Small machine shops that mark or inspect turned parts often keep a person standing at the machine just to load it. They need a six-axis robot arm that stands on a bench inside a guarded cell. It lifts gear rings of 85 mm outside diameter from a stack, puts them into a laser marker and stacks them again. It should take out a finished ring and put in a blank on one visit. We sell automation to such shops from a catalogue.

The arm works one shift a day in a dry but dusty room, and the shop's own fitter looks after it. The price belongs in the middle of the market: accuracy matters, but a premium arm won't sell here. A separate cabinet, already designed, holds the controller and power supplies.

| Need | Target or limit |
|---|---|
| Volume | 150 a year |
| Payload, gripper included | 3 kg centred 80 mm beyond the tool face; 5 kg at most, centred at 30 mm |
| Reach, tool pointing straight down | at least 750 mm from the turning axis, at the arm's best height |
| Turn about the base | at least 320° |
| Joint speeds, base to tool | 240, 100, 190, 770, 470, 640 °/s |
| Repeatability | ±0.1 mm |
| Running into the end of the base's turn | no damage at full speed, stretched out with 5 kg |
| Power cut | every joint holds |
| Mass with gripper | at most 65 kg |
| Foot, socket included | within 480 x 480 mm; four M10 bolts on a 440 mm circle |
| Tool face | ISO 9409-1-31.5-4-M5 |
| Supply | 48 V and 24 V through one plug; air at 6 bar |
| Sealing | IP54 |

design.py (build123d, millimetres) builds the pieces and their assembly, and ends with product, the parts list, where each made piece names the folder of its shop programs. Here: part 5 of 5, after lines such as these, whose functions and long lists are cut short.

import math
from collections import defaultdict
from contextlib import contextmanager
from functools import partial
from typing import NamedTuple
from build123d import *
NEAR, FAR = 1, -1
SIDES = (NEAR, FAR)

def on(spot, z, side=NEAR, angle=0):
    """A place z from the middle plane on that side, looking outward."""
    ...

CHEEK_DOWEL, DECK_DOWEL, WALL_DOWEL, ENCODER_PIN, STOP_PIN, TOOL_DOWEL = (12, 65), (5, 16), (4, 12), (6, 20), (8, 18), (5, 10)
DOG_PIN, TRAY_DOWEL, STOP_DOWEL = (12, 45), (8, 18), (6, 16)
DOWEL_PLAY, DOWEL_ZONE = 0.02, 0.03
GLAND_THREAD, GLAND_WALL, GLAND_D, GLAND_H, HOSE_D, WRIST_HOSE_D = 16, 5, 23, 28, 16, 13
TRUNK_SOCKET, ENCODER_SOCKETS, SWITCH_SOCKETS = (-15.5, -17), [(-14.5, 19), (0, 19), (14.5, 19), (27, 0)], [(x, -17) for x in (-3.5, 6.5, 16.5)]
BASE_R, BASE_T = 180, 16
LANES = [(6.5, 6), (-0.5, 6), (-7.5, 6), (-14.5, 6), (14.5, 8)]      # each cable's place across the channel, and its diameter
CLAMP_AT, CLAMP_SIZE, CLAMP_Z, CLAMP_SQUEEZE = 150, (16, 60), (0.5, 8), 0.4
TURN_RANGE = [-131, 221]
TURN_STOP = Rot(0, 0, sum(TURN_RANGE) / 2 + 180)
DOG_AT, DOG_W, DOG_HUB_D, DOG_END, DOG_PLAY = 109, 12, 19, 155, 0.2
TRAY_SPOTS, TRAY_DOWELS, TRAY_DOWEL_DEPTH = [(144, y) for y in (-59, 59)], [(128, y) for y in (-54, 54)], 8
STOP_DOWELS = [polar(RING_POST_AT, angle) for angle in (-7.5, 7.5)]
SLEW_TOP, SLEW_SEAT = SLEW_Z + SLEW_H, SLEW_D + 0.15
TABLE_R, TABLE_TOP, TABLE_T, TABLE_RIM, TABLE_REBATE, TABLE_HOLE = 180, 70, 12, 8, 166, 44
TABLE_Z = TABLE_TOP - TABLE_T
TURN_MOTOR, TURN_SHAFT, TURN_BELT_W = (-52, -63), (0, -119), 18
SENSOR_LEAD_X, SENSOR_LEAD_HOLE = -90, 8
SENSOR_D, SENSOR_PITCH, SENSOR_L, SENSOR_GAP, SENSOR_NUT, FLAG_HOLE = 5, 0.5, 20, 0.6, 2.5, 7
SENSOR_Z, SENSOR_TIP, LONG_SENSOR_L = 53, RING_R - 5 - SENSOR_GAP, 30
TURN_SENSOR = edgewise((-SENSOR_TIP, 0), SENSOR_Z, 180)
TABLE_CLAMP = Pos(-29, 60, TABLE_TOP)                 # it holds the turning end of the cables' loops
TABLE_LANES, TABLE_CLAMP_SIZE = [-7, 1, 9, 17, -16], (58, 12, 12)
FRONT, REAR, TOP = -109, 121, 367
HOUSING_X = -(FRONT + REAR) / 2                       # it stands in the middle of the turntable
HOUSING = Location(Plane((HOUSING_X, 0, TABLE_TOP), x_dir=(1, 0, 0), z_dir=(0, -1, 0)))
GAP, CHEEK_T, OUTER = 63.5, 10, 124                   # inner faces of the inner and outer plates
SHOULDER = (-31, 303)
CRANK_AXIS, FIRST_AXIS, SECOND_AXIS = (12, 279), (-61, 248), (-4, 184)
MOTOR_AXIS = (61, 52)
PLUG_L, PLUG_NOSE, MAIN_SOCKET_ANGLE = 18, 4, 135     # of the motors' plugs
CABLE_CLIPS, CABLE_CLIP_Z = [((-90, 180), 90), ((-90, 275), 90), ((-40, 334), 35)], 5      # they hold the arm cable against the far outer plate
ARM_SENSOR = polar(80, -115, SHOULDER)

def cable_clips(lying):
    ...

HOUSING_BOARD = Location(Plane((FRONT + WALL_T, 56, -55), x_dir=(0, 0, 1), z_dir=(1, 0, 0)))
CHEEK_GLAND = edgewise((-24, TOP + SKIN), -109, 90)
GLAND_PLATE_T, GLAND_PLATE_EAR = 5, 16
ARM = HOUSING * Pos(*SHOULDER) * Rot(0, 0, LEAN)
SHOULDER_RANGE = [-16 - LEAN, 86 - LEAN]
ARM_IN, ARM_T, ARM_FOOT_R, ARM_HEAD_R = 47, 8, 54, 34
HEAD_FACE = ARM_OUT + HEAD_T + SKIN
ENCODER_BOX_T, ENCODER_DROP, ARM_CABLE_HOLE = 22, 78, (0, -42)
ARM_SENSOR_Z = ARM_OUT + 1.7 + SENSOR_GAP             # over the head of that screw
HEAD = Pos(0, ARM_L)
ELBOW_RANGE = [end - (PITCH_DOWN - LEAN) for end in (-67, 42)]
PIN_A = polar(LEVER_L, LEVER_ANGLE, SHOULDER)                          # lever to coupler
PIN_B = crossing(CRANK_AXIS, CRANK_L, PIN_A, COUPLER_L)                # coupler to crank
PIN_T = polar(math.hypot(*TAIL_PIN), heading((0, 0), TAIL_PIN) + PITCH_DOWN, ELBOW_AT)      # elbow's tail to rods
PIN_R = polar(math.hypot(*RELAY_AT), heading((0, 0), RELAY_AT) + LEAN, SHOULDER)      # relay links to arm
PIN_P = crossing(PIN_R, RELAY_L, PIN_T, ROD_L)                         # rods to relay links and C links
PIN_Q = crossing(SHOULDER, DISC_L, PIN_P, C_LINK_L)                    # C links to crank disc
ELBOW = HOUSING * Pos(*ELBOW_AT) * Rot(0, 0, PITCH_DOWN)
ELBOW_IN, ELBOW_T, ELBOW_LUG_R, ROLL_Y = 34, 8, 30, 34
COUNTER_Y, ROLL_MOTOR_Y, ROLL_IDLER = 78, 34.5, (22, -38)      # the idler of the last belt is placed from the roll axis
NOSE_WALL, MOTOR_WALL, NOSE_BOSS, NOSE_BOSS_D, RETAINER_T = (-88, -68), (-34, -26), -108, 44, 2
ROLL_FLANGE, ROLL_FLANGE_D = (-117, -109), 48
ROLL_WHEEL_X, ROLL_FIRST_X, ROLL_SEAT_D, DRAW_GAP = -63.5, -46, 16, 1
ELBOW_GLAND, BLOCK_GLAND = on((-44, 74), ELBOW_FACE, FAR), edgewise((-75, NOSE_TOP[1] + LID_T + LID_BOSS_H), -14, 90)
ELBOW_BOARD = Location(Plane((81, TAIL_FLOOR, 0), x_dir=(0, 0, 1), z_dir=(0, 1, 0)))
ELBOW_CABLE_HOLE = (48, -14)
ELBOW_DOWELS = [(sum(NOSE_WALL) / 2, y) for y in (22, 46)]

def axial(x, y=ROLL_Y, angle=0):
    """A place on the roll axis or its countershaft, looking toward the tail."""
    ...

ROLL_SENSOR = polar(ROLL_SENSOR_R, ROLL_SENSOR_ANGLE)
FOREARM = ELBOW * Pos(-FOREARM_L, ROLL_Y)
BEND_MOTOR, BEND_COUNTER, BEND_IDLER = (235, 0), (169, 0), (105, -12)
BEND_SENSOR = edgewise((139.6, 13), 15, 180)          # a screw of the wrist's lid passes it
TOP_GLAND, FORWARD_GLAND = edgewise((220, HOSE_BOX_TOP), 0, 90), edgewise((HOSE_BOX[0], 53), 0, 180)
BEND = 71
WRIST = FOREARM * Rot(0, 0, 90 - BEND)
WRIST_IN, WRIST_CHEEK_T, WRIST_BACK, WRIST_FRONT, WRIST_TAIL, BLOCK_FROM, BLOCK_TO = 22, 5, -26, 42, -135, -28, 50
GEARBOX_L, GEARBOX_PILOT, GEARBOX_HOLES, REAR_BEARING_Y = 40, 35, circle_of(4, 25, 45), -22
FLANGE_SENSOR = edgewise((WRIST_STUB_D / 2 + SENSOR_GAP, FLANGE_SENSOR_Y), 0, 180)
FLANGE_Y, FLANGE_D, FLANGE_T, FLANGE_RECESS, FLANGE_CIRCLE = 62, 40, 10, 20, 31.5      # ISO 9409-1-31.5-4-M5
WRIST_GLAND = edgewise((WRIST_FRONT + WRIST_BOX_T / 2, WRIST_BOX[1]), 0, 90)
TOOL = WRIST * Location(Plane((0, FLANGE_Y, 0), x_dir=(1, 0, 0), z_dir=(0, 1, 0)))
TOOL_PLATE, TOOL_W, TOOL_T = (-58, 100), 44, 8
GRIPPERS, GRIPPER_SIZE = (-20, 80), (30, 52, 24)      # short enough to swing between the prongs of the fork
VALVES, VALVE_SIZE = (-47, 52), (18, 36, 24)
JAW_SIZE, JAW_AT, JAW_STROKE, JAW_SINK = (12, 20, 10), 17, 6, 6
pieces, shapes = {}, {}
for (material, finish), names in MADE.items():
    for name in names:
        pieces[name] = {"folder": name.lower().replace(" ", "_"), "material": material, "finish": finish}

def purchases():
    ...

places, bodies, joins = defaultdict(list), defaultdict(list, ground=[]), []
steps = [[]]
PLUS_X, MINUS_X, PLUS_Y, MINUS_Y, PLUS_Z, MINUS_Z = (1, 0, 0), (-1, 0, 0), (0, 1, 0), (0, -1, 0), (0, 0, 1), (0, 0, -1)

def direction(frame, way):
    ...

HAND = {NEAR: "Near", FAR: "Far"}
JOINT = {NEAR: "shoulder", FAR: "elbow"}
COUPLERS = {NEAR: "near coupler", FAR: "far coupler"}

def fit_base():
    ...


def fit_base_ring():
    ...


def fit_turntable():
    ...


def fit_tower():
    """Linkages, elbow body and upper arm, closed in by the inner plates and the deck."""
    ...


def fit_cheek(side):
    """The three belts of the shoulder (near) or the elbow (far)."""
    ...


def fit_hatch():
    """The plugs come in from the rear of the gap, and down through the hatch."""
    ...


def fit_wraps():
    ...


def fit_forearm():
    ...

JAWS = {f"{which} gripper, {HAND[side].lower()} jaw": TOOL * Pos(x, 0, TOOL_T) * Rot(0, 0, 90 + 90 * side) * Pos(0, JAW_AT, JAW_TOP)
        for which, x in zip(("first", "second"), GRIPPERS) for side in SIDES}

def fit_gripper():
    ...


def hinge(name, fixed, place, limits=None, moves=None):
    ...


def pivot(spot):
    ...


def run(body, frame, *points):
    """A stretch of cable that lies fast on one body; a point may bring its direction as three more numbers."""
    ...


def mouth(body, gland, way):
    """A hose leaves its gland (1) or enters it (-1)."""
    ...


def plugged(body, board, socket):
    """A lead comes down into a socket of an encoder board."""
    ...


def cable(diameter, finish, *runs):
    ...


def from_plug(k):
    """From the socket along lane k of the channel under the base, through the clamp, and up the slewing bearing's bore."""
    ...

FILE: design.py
def slack_loop(k):
    """A cable that takes up the twist of axis 1 along 510 mm: from the clamp in the base, in a loop up to the deck, to the clamp on the turntable."""
    lane, half, z = TABLE_LANES[k], TABLE_CLAMP_SIZE[1] / 2, (LANES[k][1] - CLAMP_SQUEEZE) / 2
    return from_plug(k) + run("housing", TABLE_CLAMP * Pos(lane, 0), (9, lane / 2 - 48, 62), (-12, 0, 101, -0.15, 1, 0), (-8, 52, 50, 0.15, 0, -1), (0, half, z, 0, -1, 0), (0, -half, z, 0, -1, 0))


def motor_end(k):
    """A cable ends in the back of a large motor's plug."""
    return run("housing", places["Motor plug"][k], (PLUG_L, 0, 0, -1, 0, 0))


def through(gland, x, y, way):
    """A lead passes a gland of the elbow body off its middle, inward (-1) or outward (1)."""
    return run("elbow body", ELBOW * gland, *[(x, y, z, 0, 0, way) for z in (1.5, 12)][::way])


def wiring():
    black, grey, blue, world = "black rubber", "#a9b0b3 plastic", "#2f7fd6 plastic", Pos(HOUSING_X, 0)
    housing, elbow = partial(run, "housing", HOUSING), partial(run, "elbow body", ELBOW)
    forearm, wrist, tool = partial(run, "forearm", FOREARM), partial(run, "wrist", WRIST), partial(run, "flange", TOOL)
    low_board, high_board = partial(plugged, "housing", HOUSING * HOUSING_BOARD), partial(plugged, "elbow body", ELBOW * ELBOW_BOARD)
    side, lid = partial(through, ELBOW_GLAND), partial(through, BLOCK_GLAND)
    screened, thin, tube_end = 3.5, 2, (-618, -68, 714)
    return [
        # base to housing: the bus, the three motors with their brakes, and the arm cable
        cable(6, black, slack_loop(0), housing((-33, 17, -25), (-42, 49, -26), (-53, 70, -59)), low_board(TRUNK_SOCKET)),
        cable(6, black, slack_loop(1), housing((-25, 16, -31), (-35, 52, -28), (-48, 81, -20)), motor_end(0)),
        cable(6, black, slack_loop(2), housing((-18, 12, -28), (-30, 41, -6), (-39, 78, 12), (-10, 104, 28)), motor_end(1)),
        cable(6, black, slack_loop(3), housing((-4, 11, -36), (-3, 31, -31), (-16, 72, -61), (-11, 95, -55), (4, 102, -41)), motor_end(2)),
        cable(8, black, slack_loop(4), housing((-46, 7, -34), (-64, 14, -25), (-82, 21, -32), (-92, 26, -51), (-85, 31, -88), (-78, 53, -108), (-80, 116, -100, 0, 1, 0)),
              *[run("housing", HOUSING * place, (0, 0, CABLE_CLIP_Z, 1, 0, 0)) for place in cable_clips(FAR)], housing((-26, 356, -116), (-24, TOP + 14, -109, 0, 1, 0))),
        # encoders and reference switches of the housing
        cable(screened, black, housing((-46, 107, 43, 0, 0, -1), (-54, 102, 17), (-58, 84, -5), (-56, 47, -32)), low_board(ENCODER_SOCKETS[2])),
        cable(screened, black, housing((41, 52, 20, -1, 0, 0), (18, 50, 20), (-21, 41, 13), (-42, 37, -15), (-57, 37, -47)), low_board(ENCODER_SOCKETS[1])),
        cable(screened, black, housing((41, 52, -20, -1, 0, 0), (20, 48, -25), (-3, 39, -46), (-36, 36, -65)), low_board(ENCODER_SOCKETS[0])),
        cable(thin, black, run("housing", TURN_SENSOR, (0, 0, -LONG_SENSOR_L, 0, 0, -1)), run("housing", Pos(SENSOR_LEAD_X, 0), (-11, 0, 50, 1, 0, 0), (0, 0, 61, 0, 0, 1), (0, 0, TABLE_TOP, 0, 0, 1)),
              housing((-74, 31, -7), (-57, 61, -28), (-62, 71, -44)), low_board(SWITCH_SOCKETS[1])),
        cable(thin, black, housing((*ARM_SENSOR, ARM_SENSOR_Z + SENSOR_L, 0, 0, 1), (-76, 224, 96), (-86, 190, 100), (-80, 116, 100, 0, -1, 0), (-83, 97, 85), (-86, 95, 40), (-71, 93, -1), (-60, 79, -28)),
              low_board(SWITCH_SOCKETS[2])),
        # the hoses over shoulder and elbow, roll and bend
        cable(HOSE_D, grey, mouth("housing", HOUSING * CHEEK_GLAND * Pos(0, 0, GLAND_PLATE_T), 1), run("housing", world, (-47, 110, 519)),
              run("upper arm", world, (-116, 124, 552), (-205, 170, 602), (-252, 205, 695)), run("elbow body", world, (-226, 184, 778), (-178, 126, 802)), mouth("elbow body", ELBOW * ELBOW_GLAND, -1)),
        cable(HOSE_D, grey, mouth("elbow body", ELBOW * BLOCK_GLAND, 1), run("elbow body", world, (-243, 12, 899), (-296, 6, 936), (-364, 0, 961)),
              run("forearm", world, (-436, 0, 970), (-476, 0, 948), (-485, 0, 911), (-463, 0, 874), (-395, 0, 847)), mouth("forearm", FOREARM * TOP_GLAND, -1)),
        cable(WRIST_HOSE_D, grey, mouth("forearm", FOREARM * FORWARD_GLAND, 1), run("forearm", world, (-409, -15, 722), (-436, -47, 702), (-474, -96, 681), (-478, -127, 707), (-458, -125, 743)),
              run("wrist", world, (-431, -79, 754), (-424, -25, 741), (-436, 44, 742), (-477, 57, 728), (-499, 30, 698)), mouth("wrist", WRIST * WRIST_GLAND, -1)),
        # in the elbow body, all behind the lead guard: the roll's motor, the bus, and the motors of bend and flange
        cable(screened, black, side(2, 2, -1), elbow((-36, 71, -31.5), (-17, 65.5, -29.5), (10, 62, -31), (35, 55, -20.5, 0.6, -0.5, 0.6))),
        cable(3, black, side(2, -2, -1), elbow((-37.5, 74.5, -30), (-19, 65, -26.5), (20, 66, -23), (54, 54, -22)), high_board(TRUNK_SOCKET)),
        cable(screened, black, side(-2, -2, -1), elbow((-51.5, 76.5, -32.5), (-72, 85, -27), (-76, 98, -20)), lid(-2, 2, 1)),
        cable(screened, black, side(-2, 2, -1), elbow((-52.5, 73, -31.5), (-75, 84, -28.5), (-77, 103, -22.5)), lid(-2, -2, 1)),
        # from the encoders and switches of bend and flange, and from those of the roll and the elbow
        cable(screened, black, lid(2, 2, -1), elbow((-72, 101, -15), (-72.5, 78, -26.5), (-52, 69.5, -29.5), (-40, 67, -27.5), (-21, 61.5, -31), (2, 61, -26), (45, 66, -13), (85, 56, -2)),
              high_board(ENCODER_SOCKETS[1])),
        cable(screened, black, lid(2, -2, -1), elbow((-76.5, 99, -15.5), (-74.5, 76.5, -30), (-58, 68, -32), (-40, 67, -32), (-23, 57, -32), (10, 57, -30), (45, 54, -23), (70, 56, -5), (91, 50, 10)),
              high_board(ENCODER_SOCKETS[2])),
        cable(thin, black, lid(0, 5, -1), elbow((-71, 105, -17), (-69.5, 88.5, -25.5), (-64, 74, -26.5), (-39, 70, -26.5), (-24.5, 64.5, -26), (-1, 66, -12), (28, 65, -8), (55, 55, -6)),
              high_board(SWITCH_SOCKETS[0])),
        cable(thin, black, lid(5, 0, -1), elbow((-77, 101, -12), (-76, 85, -19), (-57, 81.5, -30), (-30, 75, -28), (-22, 67, -24), (-6, 65, -12), (31, 65, 2), (55, 52, 8)), high_board(SWITCH_SOCKETS[1])),
        cable(screened, black, elbow((46, 54.5, 0, 0, 1, 0.6), (61, 66, 16), (78, 48, 26)), high_board(ENCODER_SOCKETS[3])),
        cable(thin, black, run("elbow body", ELBOW * axial(ROLL_WHEEL_X - SENSOR_GAP), *[(*ROLL_SENSOR, -SENSOR_L - run_on, 0, 0, -1) for run_on in (0, 3)]),
              elbow((-97, 61.5, -22), (-85.5, 73, -27), (-66, 69.5, -27.5), (-46, 66, -27), (-35, 59, -31), (-21, 53.5, -32.5), (14, 51, -32), (42, 49, -26), (56, 51, -4), (62, 45, 11)), high_board(SWITCH_SOCKETS[2])),
        cable(screened, grey, run("upper arm", ARM * HEAD, (0, -18, -HEAD_FACE - 11, 0, -1, 0), (0, -28, -HEAD_FACE - 11, 0, -1, 0), (0, -38, -HEAD_FACE - 7), (*ARM_CABLE_HOLE, -HEAD_FACE + 3, 0, 0, 1),
                                  (*ARM_CABLE_HOLE, -ARM_IN, 0, 0, 1), (16, -48, -26)),
              elbow((44, -24, -16), (ELBOW_CABLE_HOLE[0], 0, ELBOW_CABLE_HOLE[1], 0, 1, 0), (50, 22, -17), (62, 47, -23), (89, 51, -18)), high_board(ENCODER_SOCKETS[0])),
        # in the forearm: the bend's motor, encoder and switch, and the leads that go on to the wrist
        cable(screened, black, forearm((221, 86, -3, 0, -1, 0), (221, 66, -3, 0, -1, 0), (211, 43, -4), (201, 28, -1), (191, 12, 7), (192, 2, 23), (206, 0, 33, 1, 0, 0.2))),
        cable(screened, black, forearm((221, 86, 3, 0, -1, 0), (221, 66, 3, 0, -1, 0), (212, 45, 3), (201, 27, 4), (198, 14, 14), (200, 3, 36), (215, 0, 44, 1, 0, 0))),
        cable(thin, black, run("forearm", FOREARM * BEND_SENSOR, (0, 0, -SENSOR_L, 0, 0, -1)), forearm((176, 15, 12), (194, 25, 3), (204, 35, 0), (218, 51, 0), (224, 68, 0, 0, 1, 0), (224, 86, 0, 0, 1, 0))),
        *[cable(screened, black, forearm((217, 86, z, 0, -1, 0), (217, 67, z, 0, -1, 0), (203, 53, z, -1, 0, 0), (180, 53, z, -1, 0, 0))) for z in (-2, 2)],
        # in the wrist: the flange's motor, encoder and switch
        cable(screened, black, wrist((55, -18, -2, 0, -1, 0), (55, -42, -2, 0, -1, 0), (52, -51, -2), (25, -69, -1), (27, -97, -1), (24.5, -113, -3, -0.5, -0.9, 0))),
        cable(screened, black, wrist((55, -18, 2, 0, -1, 0), (55, -42, 2, 0, -1, 0), (50, -53, 2), (25, -69, 3), (31, -109, 6), (26, -121, 2), (14, -124, 0, -1, 0, 0))),
        cable(thin, black, run("wrist", WRIST * FLANGE_SENSOR, (0, 0, -SENSOR_L, 0, 0, -1)), wrist((36.3, -13, 0, 0, -1, 0), (30, -46, 0, 0, -1, 0), (40, -55, 0, 1, 0, 0), (51, -43, 0, 0, 1, 0), (51, -18, 0, 0, 1, 0))),
        # air tubes and valve leads in their spiral wrap, from the table to the gripper
        cable(17, "white plastic", run("ground", world, (176, 170, 9), (158, 252, 38), (120, 322, 60), (42, 338, 84), (-4, 300, 150)),
              run("housing", world, (18, 205, 280), (24, 165, 424), (27, 150, 517)), run("upper arm", world, (39, 122, 638), (46, 96, 752)),
              run("elbow body", world, (46, 74, 828), (22, 36, 871), (-24, 0, 871), (-60, -28, 854), (-92, -56, 835), (-131, -76, 806), (-181, -74, 766)),
              run("forearm", world, (-233, -72, 705), (-288, -70, 633), (-341, -70, 553), (-395, -70, 479), (-437, -70, 433), (-478, -70, 424), (-514, -70, 445), (-532, -70, 497), (-542, -70, 578)),
              run("flange", world, (-566, -68, 639), (-598, -68, 682), tube_end)),
        *[cable(diameter, finish, run("flange", world, tube_end, (-607, y + 2, 736), (-574, y + 14, 734)), tool((VALVES[1] - 30, z - 8, 20), (VALVES[1] - VALVE_SIZE[0] / 2, z, 12, 1, 0, 0)))
          for diameter, finish, y, z in ((4, blue, -66, -8), (3, black, -60, -2))],
        *[cable(diameter, finish, run("flange", world, tube_end, (-637, -64 + x, 725), (-654, -60, 717), (-642, -52, 690)), tool((VALVES[0] + x, -36, 18), (VALVES[0] + x, -VALVE_SIZE[1] / 2, 12, 0, 1, 0))) for diameter, finish, x in ((4, blue, -3), (3, black, 3))],
        # from each valve, one tube to open its gripper and one to close it
        *[cable(3, blue, tool((valve - 3, VALVE_SIZE[1] / 2, z, 0, 1, 0), (valve - 3, 30, z, 0, 1, 0), ((valve + x - 12) / 2, 41, z, 1, 0, 0), (x - 9, 30, z, 0, -1, 0), (x - 9, GRIPPER_SIZE[1] / 2, z, 0, -1, 0)))
          for valve, x in zip(VALVES, GRIPPERS) for z in (TOOL_T + 12, TOOL_T + 18)],
    ]


def belted(follows, drive, follower, driver, belt_copy):
    return {"follows": follows, "drive": drive, "between": [follower, driver], "belt": belt_copy}


def dowel_holes(spots, *heights):
    """The drawing's close positions for a pattern of dowel holes."""
    return {"features": [{"at": (*spot, z), "position": DOWEL_ZONE} for z in heights for spot in spots]}


if __name__ == "__main__":
    shapes.update({name: globals()["make_" + piece["folder"]]() for name, piece in pieces.items()})
    purchases()
    fit_base()
    fit_turntable()
    fit_base_ring()
    fit_tower()
    for side in SIDES:
        fit_cheek(side)
    fit_hatch()
    fit_wraps()
    fit_forearm()
    fit_gripper()

    def copies(piece):
        return [place * shapes[piece] for place in places[piece]]

    assembly = Compound(children=[
        *copies("Base plate"),  # Base plate
        *copies("Cable bush 60x2"),  # Cable bush 60x2
        *copies("Cable clamp"),  # Cable clamp
        *copies("Countersunk screw M3x12"),  # Countersunk screw M3x12
        *copies("Ring post"),  # Ring post
        *copies("Countersunk screw M4x25"),  # Countersunk screw M4x25
        *copies("Turn stop"),  # Turn stop
        *copies("Stop dowel"),  # Stop dowel
        *copies("Countersunk screw M5x25"),  # Countersunk screw M5x25
        *copies("Slewing bearing inner ring"),  # Slewing bearing inner ring
        *copies("Slewing bearing outer ring"),  # Slewing bearing outer ring
        *copies("Base wheel"),  # Base wheel
        *copies("Countersunk screw M5x35"),  # Countersunk screw M5x35
        *copies("Turntable hub"),  # Turntable hub
        *copies("Turntable"),  # Turntable
        *copies("Cable bush 44x8"),  # Cable bush 44x8
        *copies("Cable bush 8x12"),  # Cable bush 8x12
        *copies("Cross wall"),  # Cross wall
        *copies("Countersunk screw M6x25"),  # Countersunk screw M6x25
        *copies("Board spacer"),  # Board spacer
        *copies("Encoder board"),  # Encoder board
        *copies("Button screw M3x6"),  # Button screw M3x6
        *copies("Sensor rail"),  # Sensor rail
        *copies("Long reference switch"),  # Long reference switch
        *copies("Switch nut"),  # Switch nut
        *copies("Countersunk screw M4x16"),  # Countersunk screw M4x16
        *copies("Buffer tray"),  # Buffer tray
        *copies("Dog pin"),  # Dog pin
        *copies("Tray dowel"),  # Tray dowel
        *copies("Turn dog"),  # Turn dog
        *copies("Buffer pad"),  # Buffer pad
        *copies("Countersunk screw M5x20"),  # Countersunk screw M5x20
        *copies("Table clamp"),  # Table clamp
        *copies("Cap screw M3x20"),  # Cap screw M3x20
        *copies("Motor plate"),  # Motor plate
        *copies("Turn motor stator"),  # Turn motor stator
        *copies("Turn motor rotor"),  # Turn motor rotor
        *copies("Turn motor brake"),  # Turn motor brake
        *copies("Turn motor encoder"),  # Turn motor encoder
        *copies("Nut M5"),  # Nut M5
        *copies("Cap screw M5x25"),  # Cap screw M5x25
        *copies("Motor pinion"),  # Motor pinion
        *copies("Set screw M4"),  # Set screw M4
        *copies("Turn shaft"),  # Turn shaft
        *copies("Key 4x4x12"),  # Key 4x4x12
        *copies("Turn wheel"),  # Turn wheel
        *copies("Turn pinion"),  # Turn pinion
        *copies("Bearing 6001 inner ring"),  # Bearing 6001 inner ring
        *copies("Bearing 6001 outer ring"),  # Bearing 6001 outer ring
        *copies("Bearing 6801 inner ring"),  # Bearing 6801 inner ring
        *copies("Bearing 6801 outer ring"),  # Bearing 6801 outer ring
        *copies("Turn motor belt"),  # Turn motor belt
        *copies("Turn belt"),  # Turn belt
        *copies("Bridge post"),  # Bridge post
        *copies("Rocker"),  # Rocker
        *copies("Guide roller"),  # Guide roller
        *copies("Countersunk screw M6x18"),  # Countersunk screw M6x18
        *copies("Bridge"),  # Bridge
        *copies("Countersunk screw M5x16"),  # Countersunk screw M5x16
        *copies("Countersunk screw M5x45"),  # Countersunk screw M5x45
        *copies("Rocker screw"),  # Rocker screw
        *copies("Rocker nut"),  # Rocker nut
        *copies("Near base ring"),  # Near base ring
        *copies("Button screw M3x5"),  # Button screw M3x5
        *copies("Nut M3"),  # Nut M3
        *copies("Far base ring"),  # Far base ring
        *copies("Button screw M3x8"),  # Button screw M3x8
        *copies("Plug housing"),  # Plug housing
        *copies("Cap screw M4x12"),  # Cap screw M4x12
        *copies("Shoulder shaft"),  # Shoulder shaft
        *copies("Key 8x7x20"),  # Key 8x7x20
        *copies("Crank disc"),  # Crank disc
        *copies("Disc pin"),  # Disc pin
        *copies("Disc spacer"),  # Disc spacer
        *copies("C link"),  # C link
        *copies("Bush"),  # Bush
        *copies("Pin cap"),  # Pin cap
        *copies("Countersunk screw M5x12"),  # Countersunk screw M5x12
        *copies("Relay sleeve"),  # Relay sleeve
        *copies("Relay pin"),  # Relay pin
        *copies("Relay link"),  # Relay link
        *copies("Relay stub"),  # Relay stub
        *copies("Rod"),  # Rod
        *copies("Tail sleeve"),  # Tail sleeve
        *copies("Tail pin"),  # Tail pin
        *copies("Tail spacer"),  # Tail spacer
        *copies("Nose wall"),  # Nose wall
        *copies("Wall dowel"),  # Wall dowel
        *copies("Bearing 6805 inner ring"),  # Bearing 6805 inner ring
        *copies("Bearing 6805 outer ring"),  # Bearing 6805 outer ring
        *copies("Wave washer"),  # Wave washer
        *copies("Roll shaft"),  # Roll shaft
        *copies("Roll spacer"),  # Roll spacer
        *copies("Roll countershaft"),  # Roll countershaft
        *copies("Key 3x3x10"),  # Key 3x3x10
        *copies("Small pinion"),  # Small pinion
        *copies("Reference switch"),  # Reference switch
        *copies("Key 5x5x10"),  # Key 5x5x10
        *copies("Retainer"),  # Retainer
        *copies("Roll belt idler"),  # Roll belt idler
        *copies("Cap screw M4x30"),  # Cap screw M4x30
        *copies("Roll wheel"),  # Roll wheel
        *copies("End washer"),  # End washer
        *copies("Roll belt"),  # Roll belt
        *copies("Roll pulley"),  # Roll pulley
        *copies("Near elbow plate"),  # Near elbow plate
        *copies("Elbow stub"),  # Elbow stub
        *copies("Countersunk screw M4x12"),  # Countersunk screw M4x12
        *copies("Stop pin"),  # Stop pin
        *copies("Motor wall"),  # Motor wall
        *copies("Roll motor stator"),  # Roll motor stator
        *copies("Roll motor rotor"),  # Roll motor rotor
        *copies("Roll motor brake"),  # Roll motor brake
        *copies("Roll motor encoder"),  # Roll motor encoder
        *copies("Small motor pinion"),  # Small motor pinion
        *copies("Set screw M3"),  # Set screw M3
        *copies("Roll motor belt"),  # Roll motor belt
        *copies("Cap screw M4x20"),  # Cap screw M4x20
        *copies("Tail block"),  # Tail block
        *copies("Far elbow plate"),  # Far elbow plate
        *copies("Encoder pin"),  # Encoder pin
        *copies("Lead guard"),  # Lead guard
        *copies("Near elbow skin"),  # Near elbow skin
        *copies("Stop sleeve"),  # Stop sleeve
        *copies("Elbow spacer"),  # Elbow spacer
        *copies("Far elbow skin"),  # Far elbow skin
        *copies("Elbow belly"),  # Elbow belly
        *copies("Grommet"),  # Grommet
        *copies("Nose skin"),  # Nose skin
        *copies("Tail skin"),  # Tail skin
        *copies("Block lid"),  # Block lid
        *copies("Tie mount"),  # Tie mount
        *copies("Button screw M3x10"),  # Button screw M3x10
        *copies("Crank pin"),  # Crank pin
        *copies("Crank shaft"),  # Crank shaft
        *copies("Crank"),  # Crank
        *copies("Crank stub"),  # Crank stub
        *copies("Near coupler"),  # Near coupler
        *copies("Lever pin"),  # Lever pin
        *copies("Far coupler"),  # Far coupler
        *copies("Lever"),  # Lever
        *copies("Near arm plate"),  # Near arm plate
        *copies("Arm web"),  # Arm web
        *copies("Far arm plate"),  # Far arm plate
        *copies("Elbow bearing plate"),  # Elbow bearing plate
        *copies("Arm skin"),  # Arm skin
        *copies("Arm spacer"),  # Arm spacer
        *copies("Arm front"),  # Arm front
        *copies("Elbow bearing skin"),  # Elbow bearing skin
        *copies("Elbow cap"),  # Elbow cap
        *copies("Countersunk screw M3x10"),  # Countersunk screw M3x10
        *copies("Encoder skin"),  # Encoder skin
        *copies("Joint encoder"),  # Joint encoder
        *copies("Joint encoder disc"),  # Joint encoder disc
        *copies("Cable bush 7x17"),  # Cable bush 7x17
        *copies("Encoder frame"),  # Encoder frame
        *copies("Encoder lid"),  # Encoder lid
        *copies("Button screw M3x30"),  # Button screw M3x30
        *copies("Near inner plate"),  # Near inner plate
        *copies("Cheek dowel"),  # Cheek dowel
        *copies("Cheek post"),  # Cheek post
        *copies("Countersunk screw M4x20"),  # Countersunk screw M4x20
        *copies("Eccentric"),  # Eccentric
        *copies("Last belt idler"),  # Last belt idler
        *copies("Far inner plate"),  # Far inner plate
        *copies("Deck"),  # Deck
        *copies("Cable bush 22x12"),  # Cable bush 22x12
        *copies("Deck dowel"),  # Deck dowel
        *copies("Inner wheel spacer"),  # Inner wheel spacer
        *copies("Key 8x7x25"),  # Key 8x7x25
        *copies("Shoulder wheel"),  # Shoulder wheel
        *copies("Shoulder wheel bush"),  # Shoulder wheel bush
        *copies("Outer wheel spacer"),  # Outer wheel spacer
        *copies("Second shaft"),  # Second shaft
        *copies("Key 5x5x28"),  # Key 5x5x28
        *copies("Key 5x5x12"),  # Key 5x5x12
        *copies("Second pinion"),  # Second pinion
        *copies("Second wheel"),  # Second wheel
        *copies("Shoulder belt"),  # Shoulder belt
        *copies("First shaft"),  # First shaft
        *copies("First pinion"),  # First pinion
        *copies("Bearing 688 inner ring"),  # Bearing 688 inner ring
        *copies("Bearing 688 outer ring"),  # Bearing 688 outer ring
        *copies("Second belt"),  # Second belt
        *copies("Near outer plate"),  # Near outer plate
        *copies("Second belt idler"),  # Second belt idler
        *copies("Cap screw M6x16"),  # Cap screw M6x16
        *copies("Main motor stator"),  # Main motor stator
        *copies("Main motor rotor"),  # Main motor rotor
        *copies("Main motor brake"),  # Main motor brake
        *copies("Main motor encoder"),  # Main motor encoder
        *copies("Cap screw M5x16"),  # Cap screw M5x16
        *copies("Side skin"),  # Side skin
        *copies("First wheel"),  # First wheel
        *copies("E-clip 9"),  # E-clip 9
        *copies("Shoulder motor belt"),  # Shoulder motor belt
        *copies("Cover frame"),  # Cover frame
        *copies("Cover lid"),  # Cover lid
        *copies("Button screw M3x25"),  # Button screw M3x25
        *copies("Motor cap"),  # Motor cap
        *copies("Elbow wheel"),  # Elbow wheel
        *copies("Elbow wheel bush"),  # Elbow wheel bush
        *copies("Elbow belt"),  # Elbow belt
        *copies("Far outer plate"),  # Far outer plate
        *copies("Cable clip"),  # Cable clip
        *copies("Elbow motor pinion"),  # Elbow motor pinion
        *copies("Elbow motor belt"),  # Elbow motor belt
        *copies("Motor plug"),  # Motor plug
        *copies("Hatch cover"),  # Hatch cover
        *copies("Rear wrap"),  # Rear wrap
        *copies("Gland plate"),  # Gland plate
        *copies("Service cover"),  # Service cover
        *copies("Countersunk screw M3x20"),  # Countersunk screw M3x20
        *copies("Hose gland"),  # Hose gland
        *copies("Front wrap"),  # Front wrap
        *copies("Root wall"),  # Root wall
        *copies("Far fork plate"),  # Far fork plate
        *copies("Bearing 6804 inner ring"),  # Bearing 6804 inner ring
        *copies("Bearing 6804 outer ring"),  # Bearing 6804 outer ring
        *copies("Arm motor stator"),  # Arm motor stator
        *copies("Arm motor rotor"),  # Arm motor rotor
        *copies("Arm motor brake"),  # Arm motor brake
        *copies("Arm motor encoder"),  # Arm motor encoder
        *copies("Fork wall"),  # Fork wall
        *copies("Bend countershaft"),  # Bend countershaft
        *copies("Wrist block"),  # Wrist block
        *copies("Tool flange"),  # Tool flange
        *copies("Circlip"),  # Circlip
        *copies("Gearbox case"),  # Gearbox case
        *copies("Gearbox output"),  # Gearbox output
        *copies("Flange motor stator"),  # Flange motor stator
        *copies("Flange motor rotor"),  # Flange motor rotor
        *copies("Flange motor brake"),  # Flange motor brake
        *copies("Flange motor encoder"),  # Flange motor encoder
        *copies("Cap screw M3x35"),  # Cap screw M3x35
        *copies("Flange set screw"),  # Flange set screw
        *copies("Set screw M5"),  # Set screw M5
        *copies("Wrist hood"),  # Wrist hood
        *copies("Cable bush 14x7"),  # Cable bush 14x7
        *copies("Wrist drive stub"),  # Wrist drive stub
        *copies("Near wrist cheek"),  # Near wrist cheek
        *copies("Wrist stub"),  # Wrist stub
        *copies("Far wrist cheek"),  # Far wrist cheek
        *copies("Wrist lid"),  # Wrist lid
        *copies("Wrist box"),  # Wrist box
        *copies("Countersunk screw M3x30"),  # Countersunk screw M3x30
        *copies("Wrist hose gland"),  # Wrist hose gland
        *copies("Near fork plate"),  # Near fork plate
        *copies("Bend belt idler"),  # Bend belt idler
        *copies("Bend pulley"),  # Bend pulley
        *copies("Bend wheel"),  # Bend wheel
        *copies("Bend belt"),  # Bend belt
        *copies("Bend motor belt"),  # Bend motor belt
        *copies("Tip spacer"),  # Tip spacer
        *copies("Middle spacer"),  # Middle spacer
        *copies("Near flank"),  # Near flank
        *copies("Wrist cap"),  # Wrist cap
        *copies("Countersunk screw M3x5"),  # Countersunk screw M3x5
        *copies("Far flank"),  # Far flank
        *copies("Forearm belly"),  # Forearm belly
        *copies("Forearm top"),  # Forearm top
        *copies("Cable bush 12x1"),  # Cable bush 12x1
        *copies("Hose box"),  # Hose box
        *copies("Dowel"),  # Dowel
        *copies("Tool plate"),  # Tool plate
        *copies("Gripper"),  # Gripper
        *copies("Gripper jaw"),  # Gripper jaw
        *copies("Cap screw M3x25"),  # Cap screw M3x25
        *copies("Valve"),  # Valve
        *copies("Finger"),  # Finger
        *copies("Washer M4"),  # Washer M4
        *copies("Button screw M4x20"),  # Button screw M4x20
    ])

    product = {
        "name": "Six-axis robot arm with belt and four-bar drives",
        "yearly": 150,
        "pieces": pieces,
        "bodies": bodies,
        "joins": joins,
        "joints": [
            hinge("turn", "ground", Pos(0, 0, SLEW_TOP), TURN_RANGE, "housing"),
            hinge("shoulder", "housing", pivot(SHOULDER), SHOULDER_RANGE, "upper arm"),
            hinge("elbow", "upper arm", ELBOW, ELBOW_RANGE, "elbow body"),
            hinge("roll", "elbow body", ELBOW * axial(ROLL_FLANGE[0]), [-171, 171], "forearm"),
            hinge("bend", "forearm", FOREARM, [BEND - 119, BEND + 119], "wrist"),
            hinge("flange", "wrist", TOOL, [-300, 300]),
            *[hinge(name, "upper arm", pivot(PIN_A)) for name in COUPLERS.values()],
            hinge("shoulder crank", "housing", pivot(CRANK_AXIS)),
            hinge("rods", "elbow body", pivot(PIN_T)),
            hinge("relay", "upper arm", pivot(PIN_R)),
            hinge("C links", "rods", pivot(PIN_P)),
            hinge("elbow crank", "housing", pivot(SHOULDER)),
            hinge("turn countershaft", "housing", on(TURN_SHAFT, TABLE_Z)),
            hinge("turn rotor", "housing", on(TURN_MOTOR, TABLE_TOP)),
            *[hinge(f"{JOINT[side]} {name}", "housing", HOUSING * Pos(*axis, side * OUTER)) for side in SIDES
              for name, axis in (("second shaft", SECOND_AXIS), ("first shaft", FIRST_AXIS), ("rotor", MOTOR_AXIS))],
            hinge("roll countershaft", "elbow body", ELBOW * axial(NOSE_WALL[1], COUNTER_Y)),
            hinge("roll rotor", "elbow body", ELBOW * axial(MOTOR_WALL[1], ROLL_MOTOR_Y)),
            hinge("bend countershaft", "forearm", FOREARM * Pos(*BEND_COUNTER)),
            hinge("bend rotor", "forearm", FOREARM * Pos(*BEND_MOTOR)),
            hinge("flange rotor", "wrist", TOOL * Pos(0, 0, BLOCK_FROM - GEARBOX_L - FLANGE_Y)),
            *[{"name": name, "type": "slide", "on": "flange", "moves": name, "at": tuple(place.position), "axis": direction(place, MINUS_Y), "range": [0, JAW_STROKE]} for name, place in JAWS.items()],
        ],
        "loops": [{"between": pair, "at": tuple(pivot(spot).position), "axis": direction(HOUSING, PLUS_Z)}
                  for pair, spot in (*[([name, "shoulder crank"], PIN_B) for name in COUPLERS.values()], (["rods", "relay"], PIN_P), (["C links", "elbow crank"], PIN_Q))],

        "couples": [
            belted("turn countershaft", "turn", "Turn pinion-1", "Base wheel-1", "Turn belt-1"),
            belted("turn rotor", "turn countershaft", "Motor pinion-1", "Turn wheel-1", "Turn motor belt-1"),
            belted("shoulder second shaft", "shoulder crank", "Second pinion-1", "Shoulder wheel-1", "Shoulder belt-1"),
            belted("shoulder first shaft", "shoulder second shaft", "First pinion-1", "Second wheel-1", "Second belt-1"),
            belted("shoulder rotor", "shoulder first shaft", "Motor pinion-2", "First wheel-1", "Shoulder motor belt-1"),
            belted("elbow second shaft", "elbow crank", "Second pinion-2", "Elbow wheel-1", "Elbow belt-1"),
            belted("elbow first shaft", "elbow second shaft", "First pinion-2", "Second wheel-2", "Second belt-2"),
            belted("elbow rotor", "elbow first shaft", "Elbow motor pinion-1", "First wheel-2", "Elbow motor belt-1"),
            belted("roll countershaft", "roll", "Small pinion-1", "Roll wheel-1", "Roll belt-1"),
            belted("roll rotor", "roll countershaft", "Small motor pinion-1", "Roll pulley-1", "Roll motor belt-1"),
            belted("bend countershaft", "bend", "Small pinion-2", "Bend wheel-1", "Bend belt-1"),
            belted("bend rotor", "bend countershaft", "Small motor pinion-2", "Bend pulley-1", "Bend motor belt-1"),
            {"follows": "flange rotor", "drive": "flange", "ratio": 10, "between": ["Flange motor rotor-1", "Gearbox output-1"], "unit": True},
        ],
        # Belt ratios: turn 16, shoulder 37, elbow 22.2, roll 8, bend 9.1. The last belt of each axis sets its torque, and the drivers limit the motors' current to suit.
        # GT3 belts are taken at a working pull of 40 N for each mm of width at 5 mm pitch, and 21 N at 3 mm; a peak lasts under a second, and may pass that by a fifth.
        # Pull at rated, at peak, and working pull: turn 420, 610 and 720 N; shoulder 1180, 1500 and 1280 N (780 standing at full reach with 3 kg, 910 with 5 kg);
        # elbow 840, 1530 and 1280 N; roll 165, 230 and 255 N; bend 200, 280 and 255 N.
        # The brakes are sized to the same belts. At the joints they hold 48, 111 or more, 71 or more, 5.6, 6.4 and 3.2 N m; when they close at speed
        # the rotor takes a tenth, and the last belts pull 450, 1310, 980, 165 and 230 N.
        # The linkages' ratios change with the pose, 1.2 to 1.55 at the shoulder and 1.28 to 1.46 at the elbow; these two are rated at the mean
        "drives": [
            {"joint": "turn", "by": ["Turn motor stator-1", "Turn motor rotor-1"], "rated": 40, "peak": 58, "speed": 240, "brake": True},
            {"joint": "shoulder", "by": ["Main motor stator-1", "Main motor rotor-1"], "rated": 90, "peak": 115, "speed": 100, "brake": True},
            {"joint": "elbow", "by": ["Main motor stator-2", "Main motor rotor-2"], "rated": 55, "peak": 100, "speed": 190, "brake": True, "with": "shoulder"},
            {"joint": "roll", "by": ["Roll motor stator-1", "Roll motor rotor-1"], "rated": 5, "peak": 7, "speed": 770, "brake": True},
            {"joint": "bend", "by": ["Arm motor stator-1", "Arm motor rotor-1"], "rated": 5, "peak": 7, "speed": 470, "brake": True},
            {"joint": "flange", "by": ["Flange motor stator-1", "Flange motor rotor-1"], "rated": 3, "peak": 4, "speed": 640, "brake": True},
            *[{"joint": name, "by": [f"Gripper-{k // 2 + 1}", f"Gripper jaw-{k + 1}"], "rated": 60, "peak": 60, "speed": 100} for k, name in enumerate(JAWS)],
        ],
        # The payload counts the gripper. Its moment about the wrist centre may be 5 N m: 3 kg at 170 mm, 5 kg at 100 mm.
        # This gripper folds between the prongs with the flange at 0; with the flange turned, the controller's tool model ends the bend at 104 degrees.
        "tools": [{"on": "Tool flange-1", "at": tuple(TOOL.position), "payload_kg": 3}],
        # The cabinet, which is left out, holds six stepper drivers, six brake outputs and the stop button. The button makes a stop of category 1: the drivers ramp down,
        # then the safety relay cuts the 48 V and the brakes' 24 V. In a power cut all six brakes close at once.
        # The brakes keep each axis where it was stored at power-off; homing then runs at low current from there to the flag, and on to the encoder's index.
        # Rails: 48 V 25 A from the cabinet for the motors; 24 V 4 A from the cabinet for brakes, switches, valves and boards; 5 V 0.6 A and 3.3 V 0.15 A from each board.
        # Motors 1 to 3: a driver of 6 A each, by a screened cable of its own from the socket, 4 x 0.75 and 2 x 0.25 for the brake; their plugs lie under the deck's hatch.
        # Motors 4 and 5 (drivers of 2.8 A) and 6 (1.7 A): six cores of 0.25 under a screen each, brake included, in the arm cable, which runs up the far cheek and through the grey hoses.
        # Encoders (5 V; A, B and index as RS-422, on four twisted pairs of 0.08 under a screen, each signal pair ending in 120 ohms and a line receiver)
        # and reference switches (24 V; three cores; filtered on the board): those of axes 1 to 3 go to the board in the housing,
        # those of axes 4 to 6 and the elbow's joint encoder to the board in the elbow body. Each board counts them, and reports on an RS-485 pair of its own:
        # four cores with its 24 V, in the bus cable or the arm cable, and a TVS array at the board's socket.
        # The five cables through axis 1 are robot cables for 360 degrees of twist a metre each way; the arm cable has 22 cores. All screens are earthed, at the socket or the boards' spacers.
        # The crimp contacts are drawn through the hoses bare, then clicked into the keyed plugs of motors, encoders and boards, and come out again with a release tool.
        # The socket carries 44 lines, and its housing earths the base. What runs inside a hose is drawn only where it comes out
        # The gripper's two valves: 24 V outputs of the cabinet and air at 6 bar, in the white spiral wrap; they exhaust at their bodies.
        "cables": wiring(),
        "order": steps[0],
        "show": [
            {"move": {"turn": -55, "shoulder": 30, "elbow": 0, "bend": 109.5, "flange": 60}, "seconds": 1.4},
            {"move": {name: JAW_STROKE for name in JAWS}, "seconds": 0.4},
            {"move": {"turn": 35, "shoulder": 5, "elbow": -10, "roll": 60, "bend": 120, "flange": 0}, "seconds": 1.1},
            {"move": {"turn": 125, "shoulder": 42, "elbow": -45, "roll": 0, "bend": 142.5, "flange": -120}, "seconds": 1.3},
            {"move": {name: 0 for name in JAWS}, "seconds": 0.4},
            {"move": {"turn": 0, "shoulder": 0, "elbow": 0, "bend": 0, "flange": 0}, "seconds": 1.5},
        ],
        "carries": [{"on": ["Tool flange-1"], "newtons": 50}],      # the largest payload, 5 kg
        "tolerances": {
            "Turntable": dowel_holes([(DOG_AT, 0), *TRAY_DOWELS], TABLE_Z + TRAY_DOWEL_DEPTH / 2),
            "Buffer tray": dowel_holes(TRAY_DOWELS, TABLE_Z - TRAY_DOWEL_DEPTH / 2),
            "Base plate": dowel_holes([tuple((TURN_STOP * Pos(*spot)).position)[:2] for spot in STOP_DOWELS], BASE_T - STOP_DOWEL[1] / 4),
            "Turn stop": dowel_holes(STOP_DOWELS, BASE_T + STOP_DOWEL[1] / 4),
            **{f"{HAND[side]} elbow plate": dowel_holes(ELBOW_DOWELS, side * (ELBOW_IN + WALL_DOWEL[1] / 4)) for side in SIDES},
            "Nose wall": dowel_holes(ELBOW_DOWELS, *[side * (ELBOW_IN - WALL_DOWEL[1] / 4) for side in SIDES]),
        },
        "stands": False,
        "mounted": ["Base plate-1"],
        "spec": {"grams": 51000, "volts": 48, "mates": [["Tool flange-1", "PCD 31.5"]]},
    }
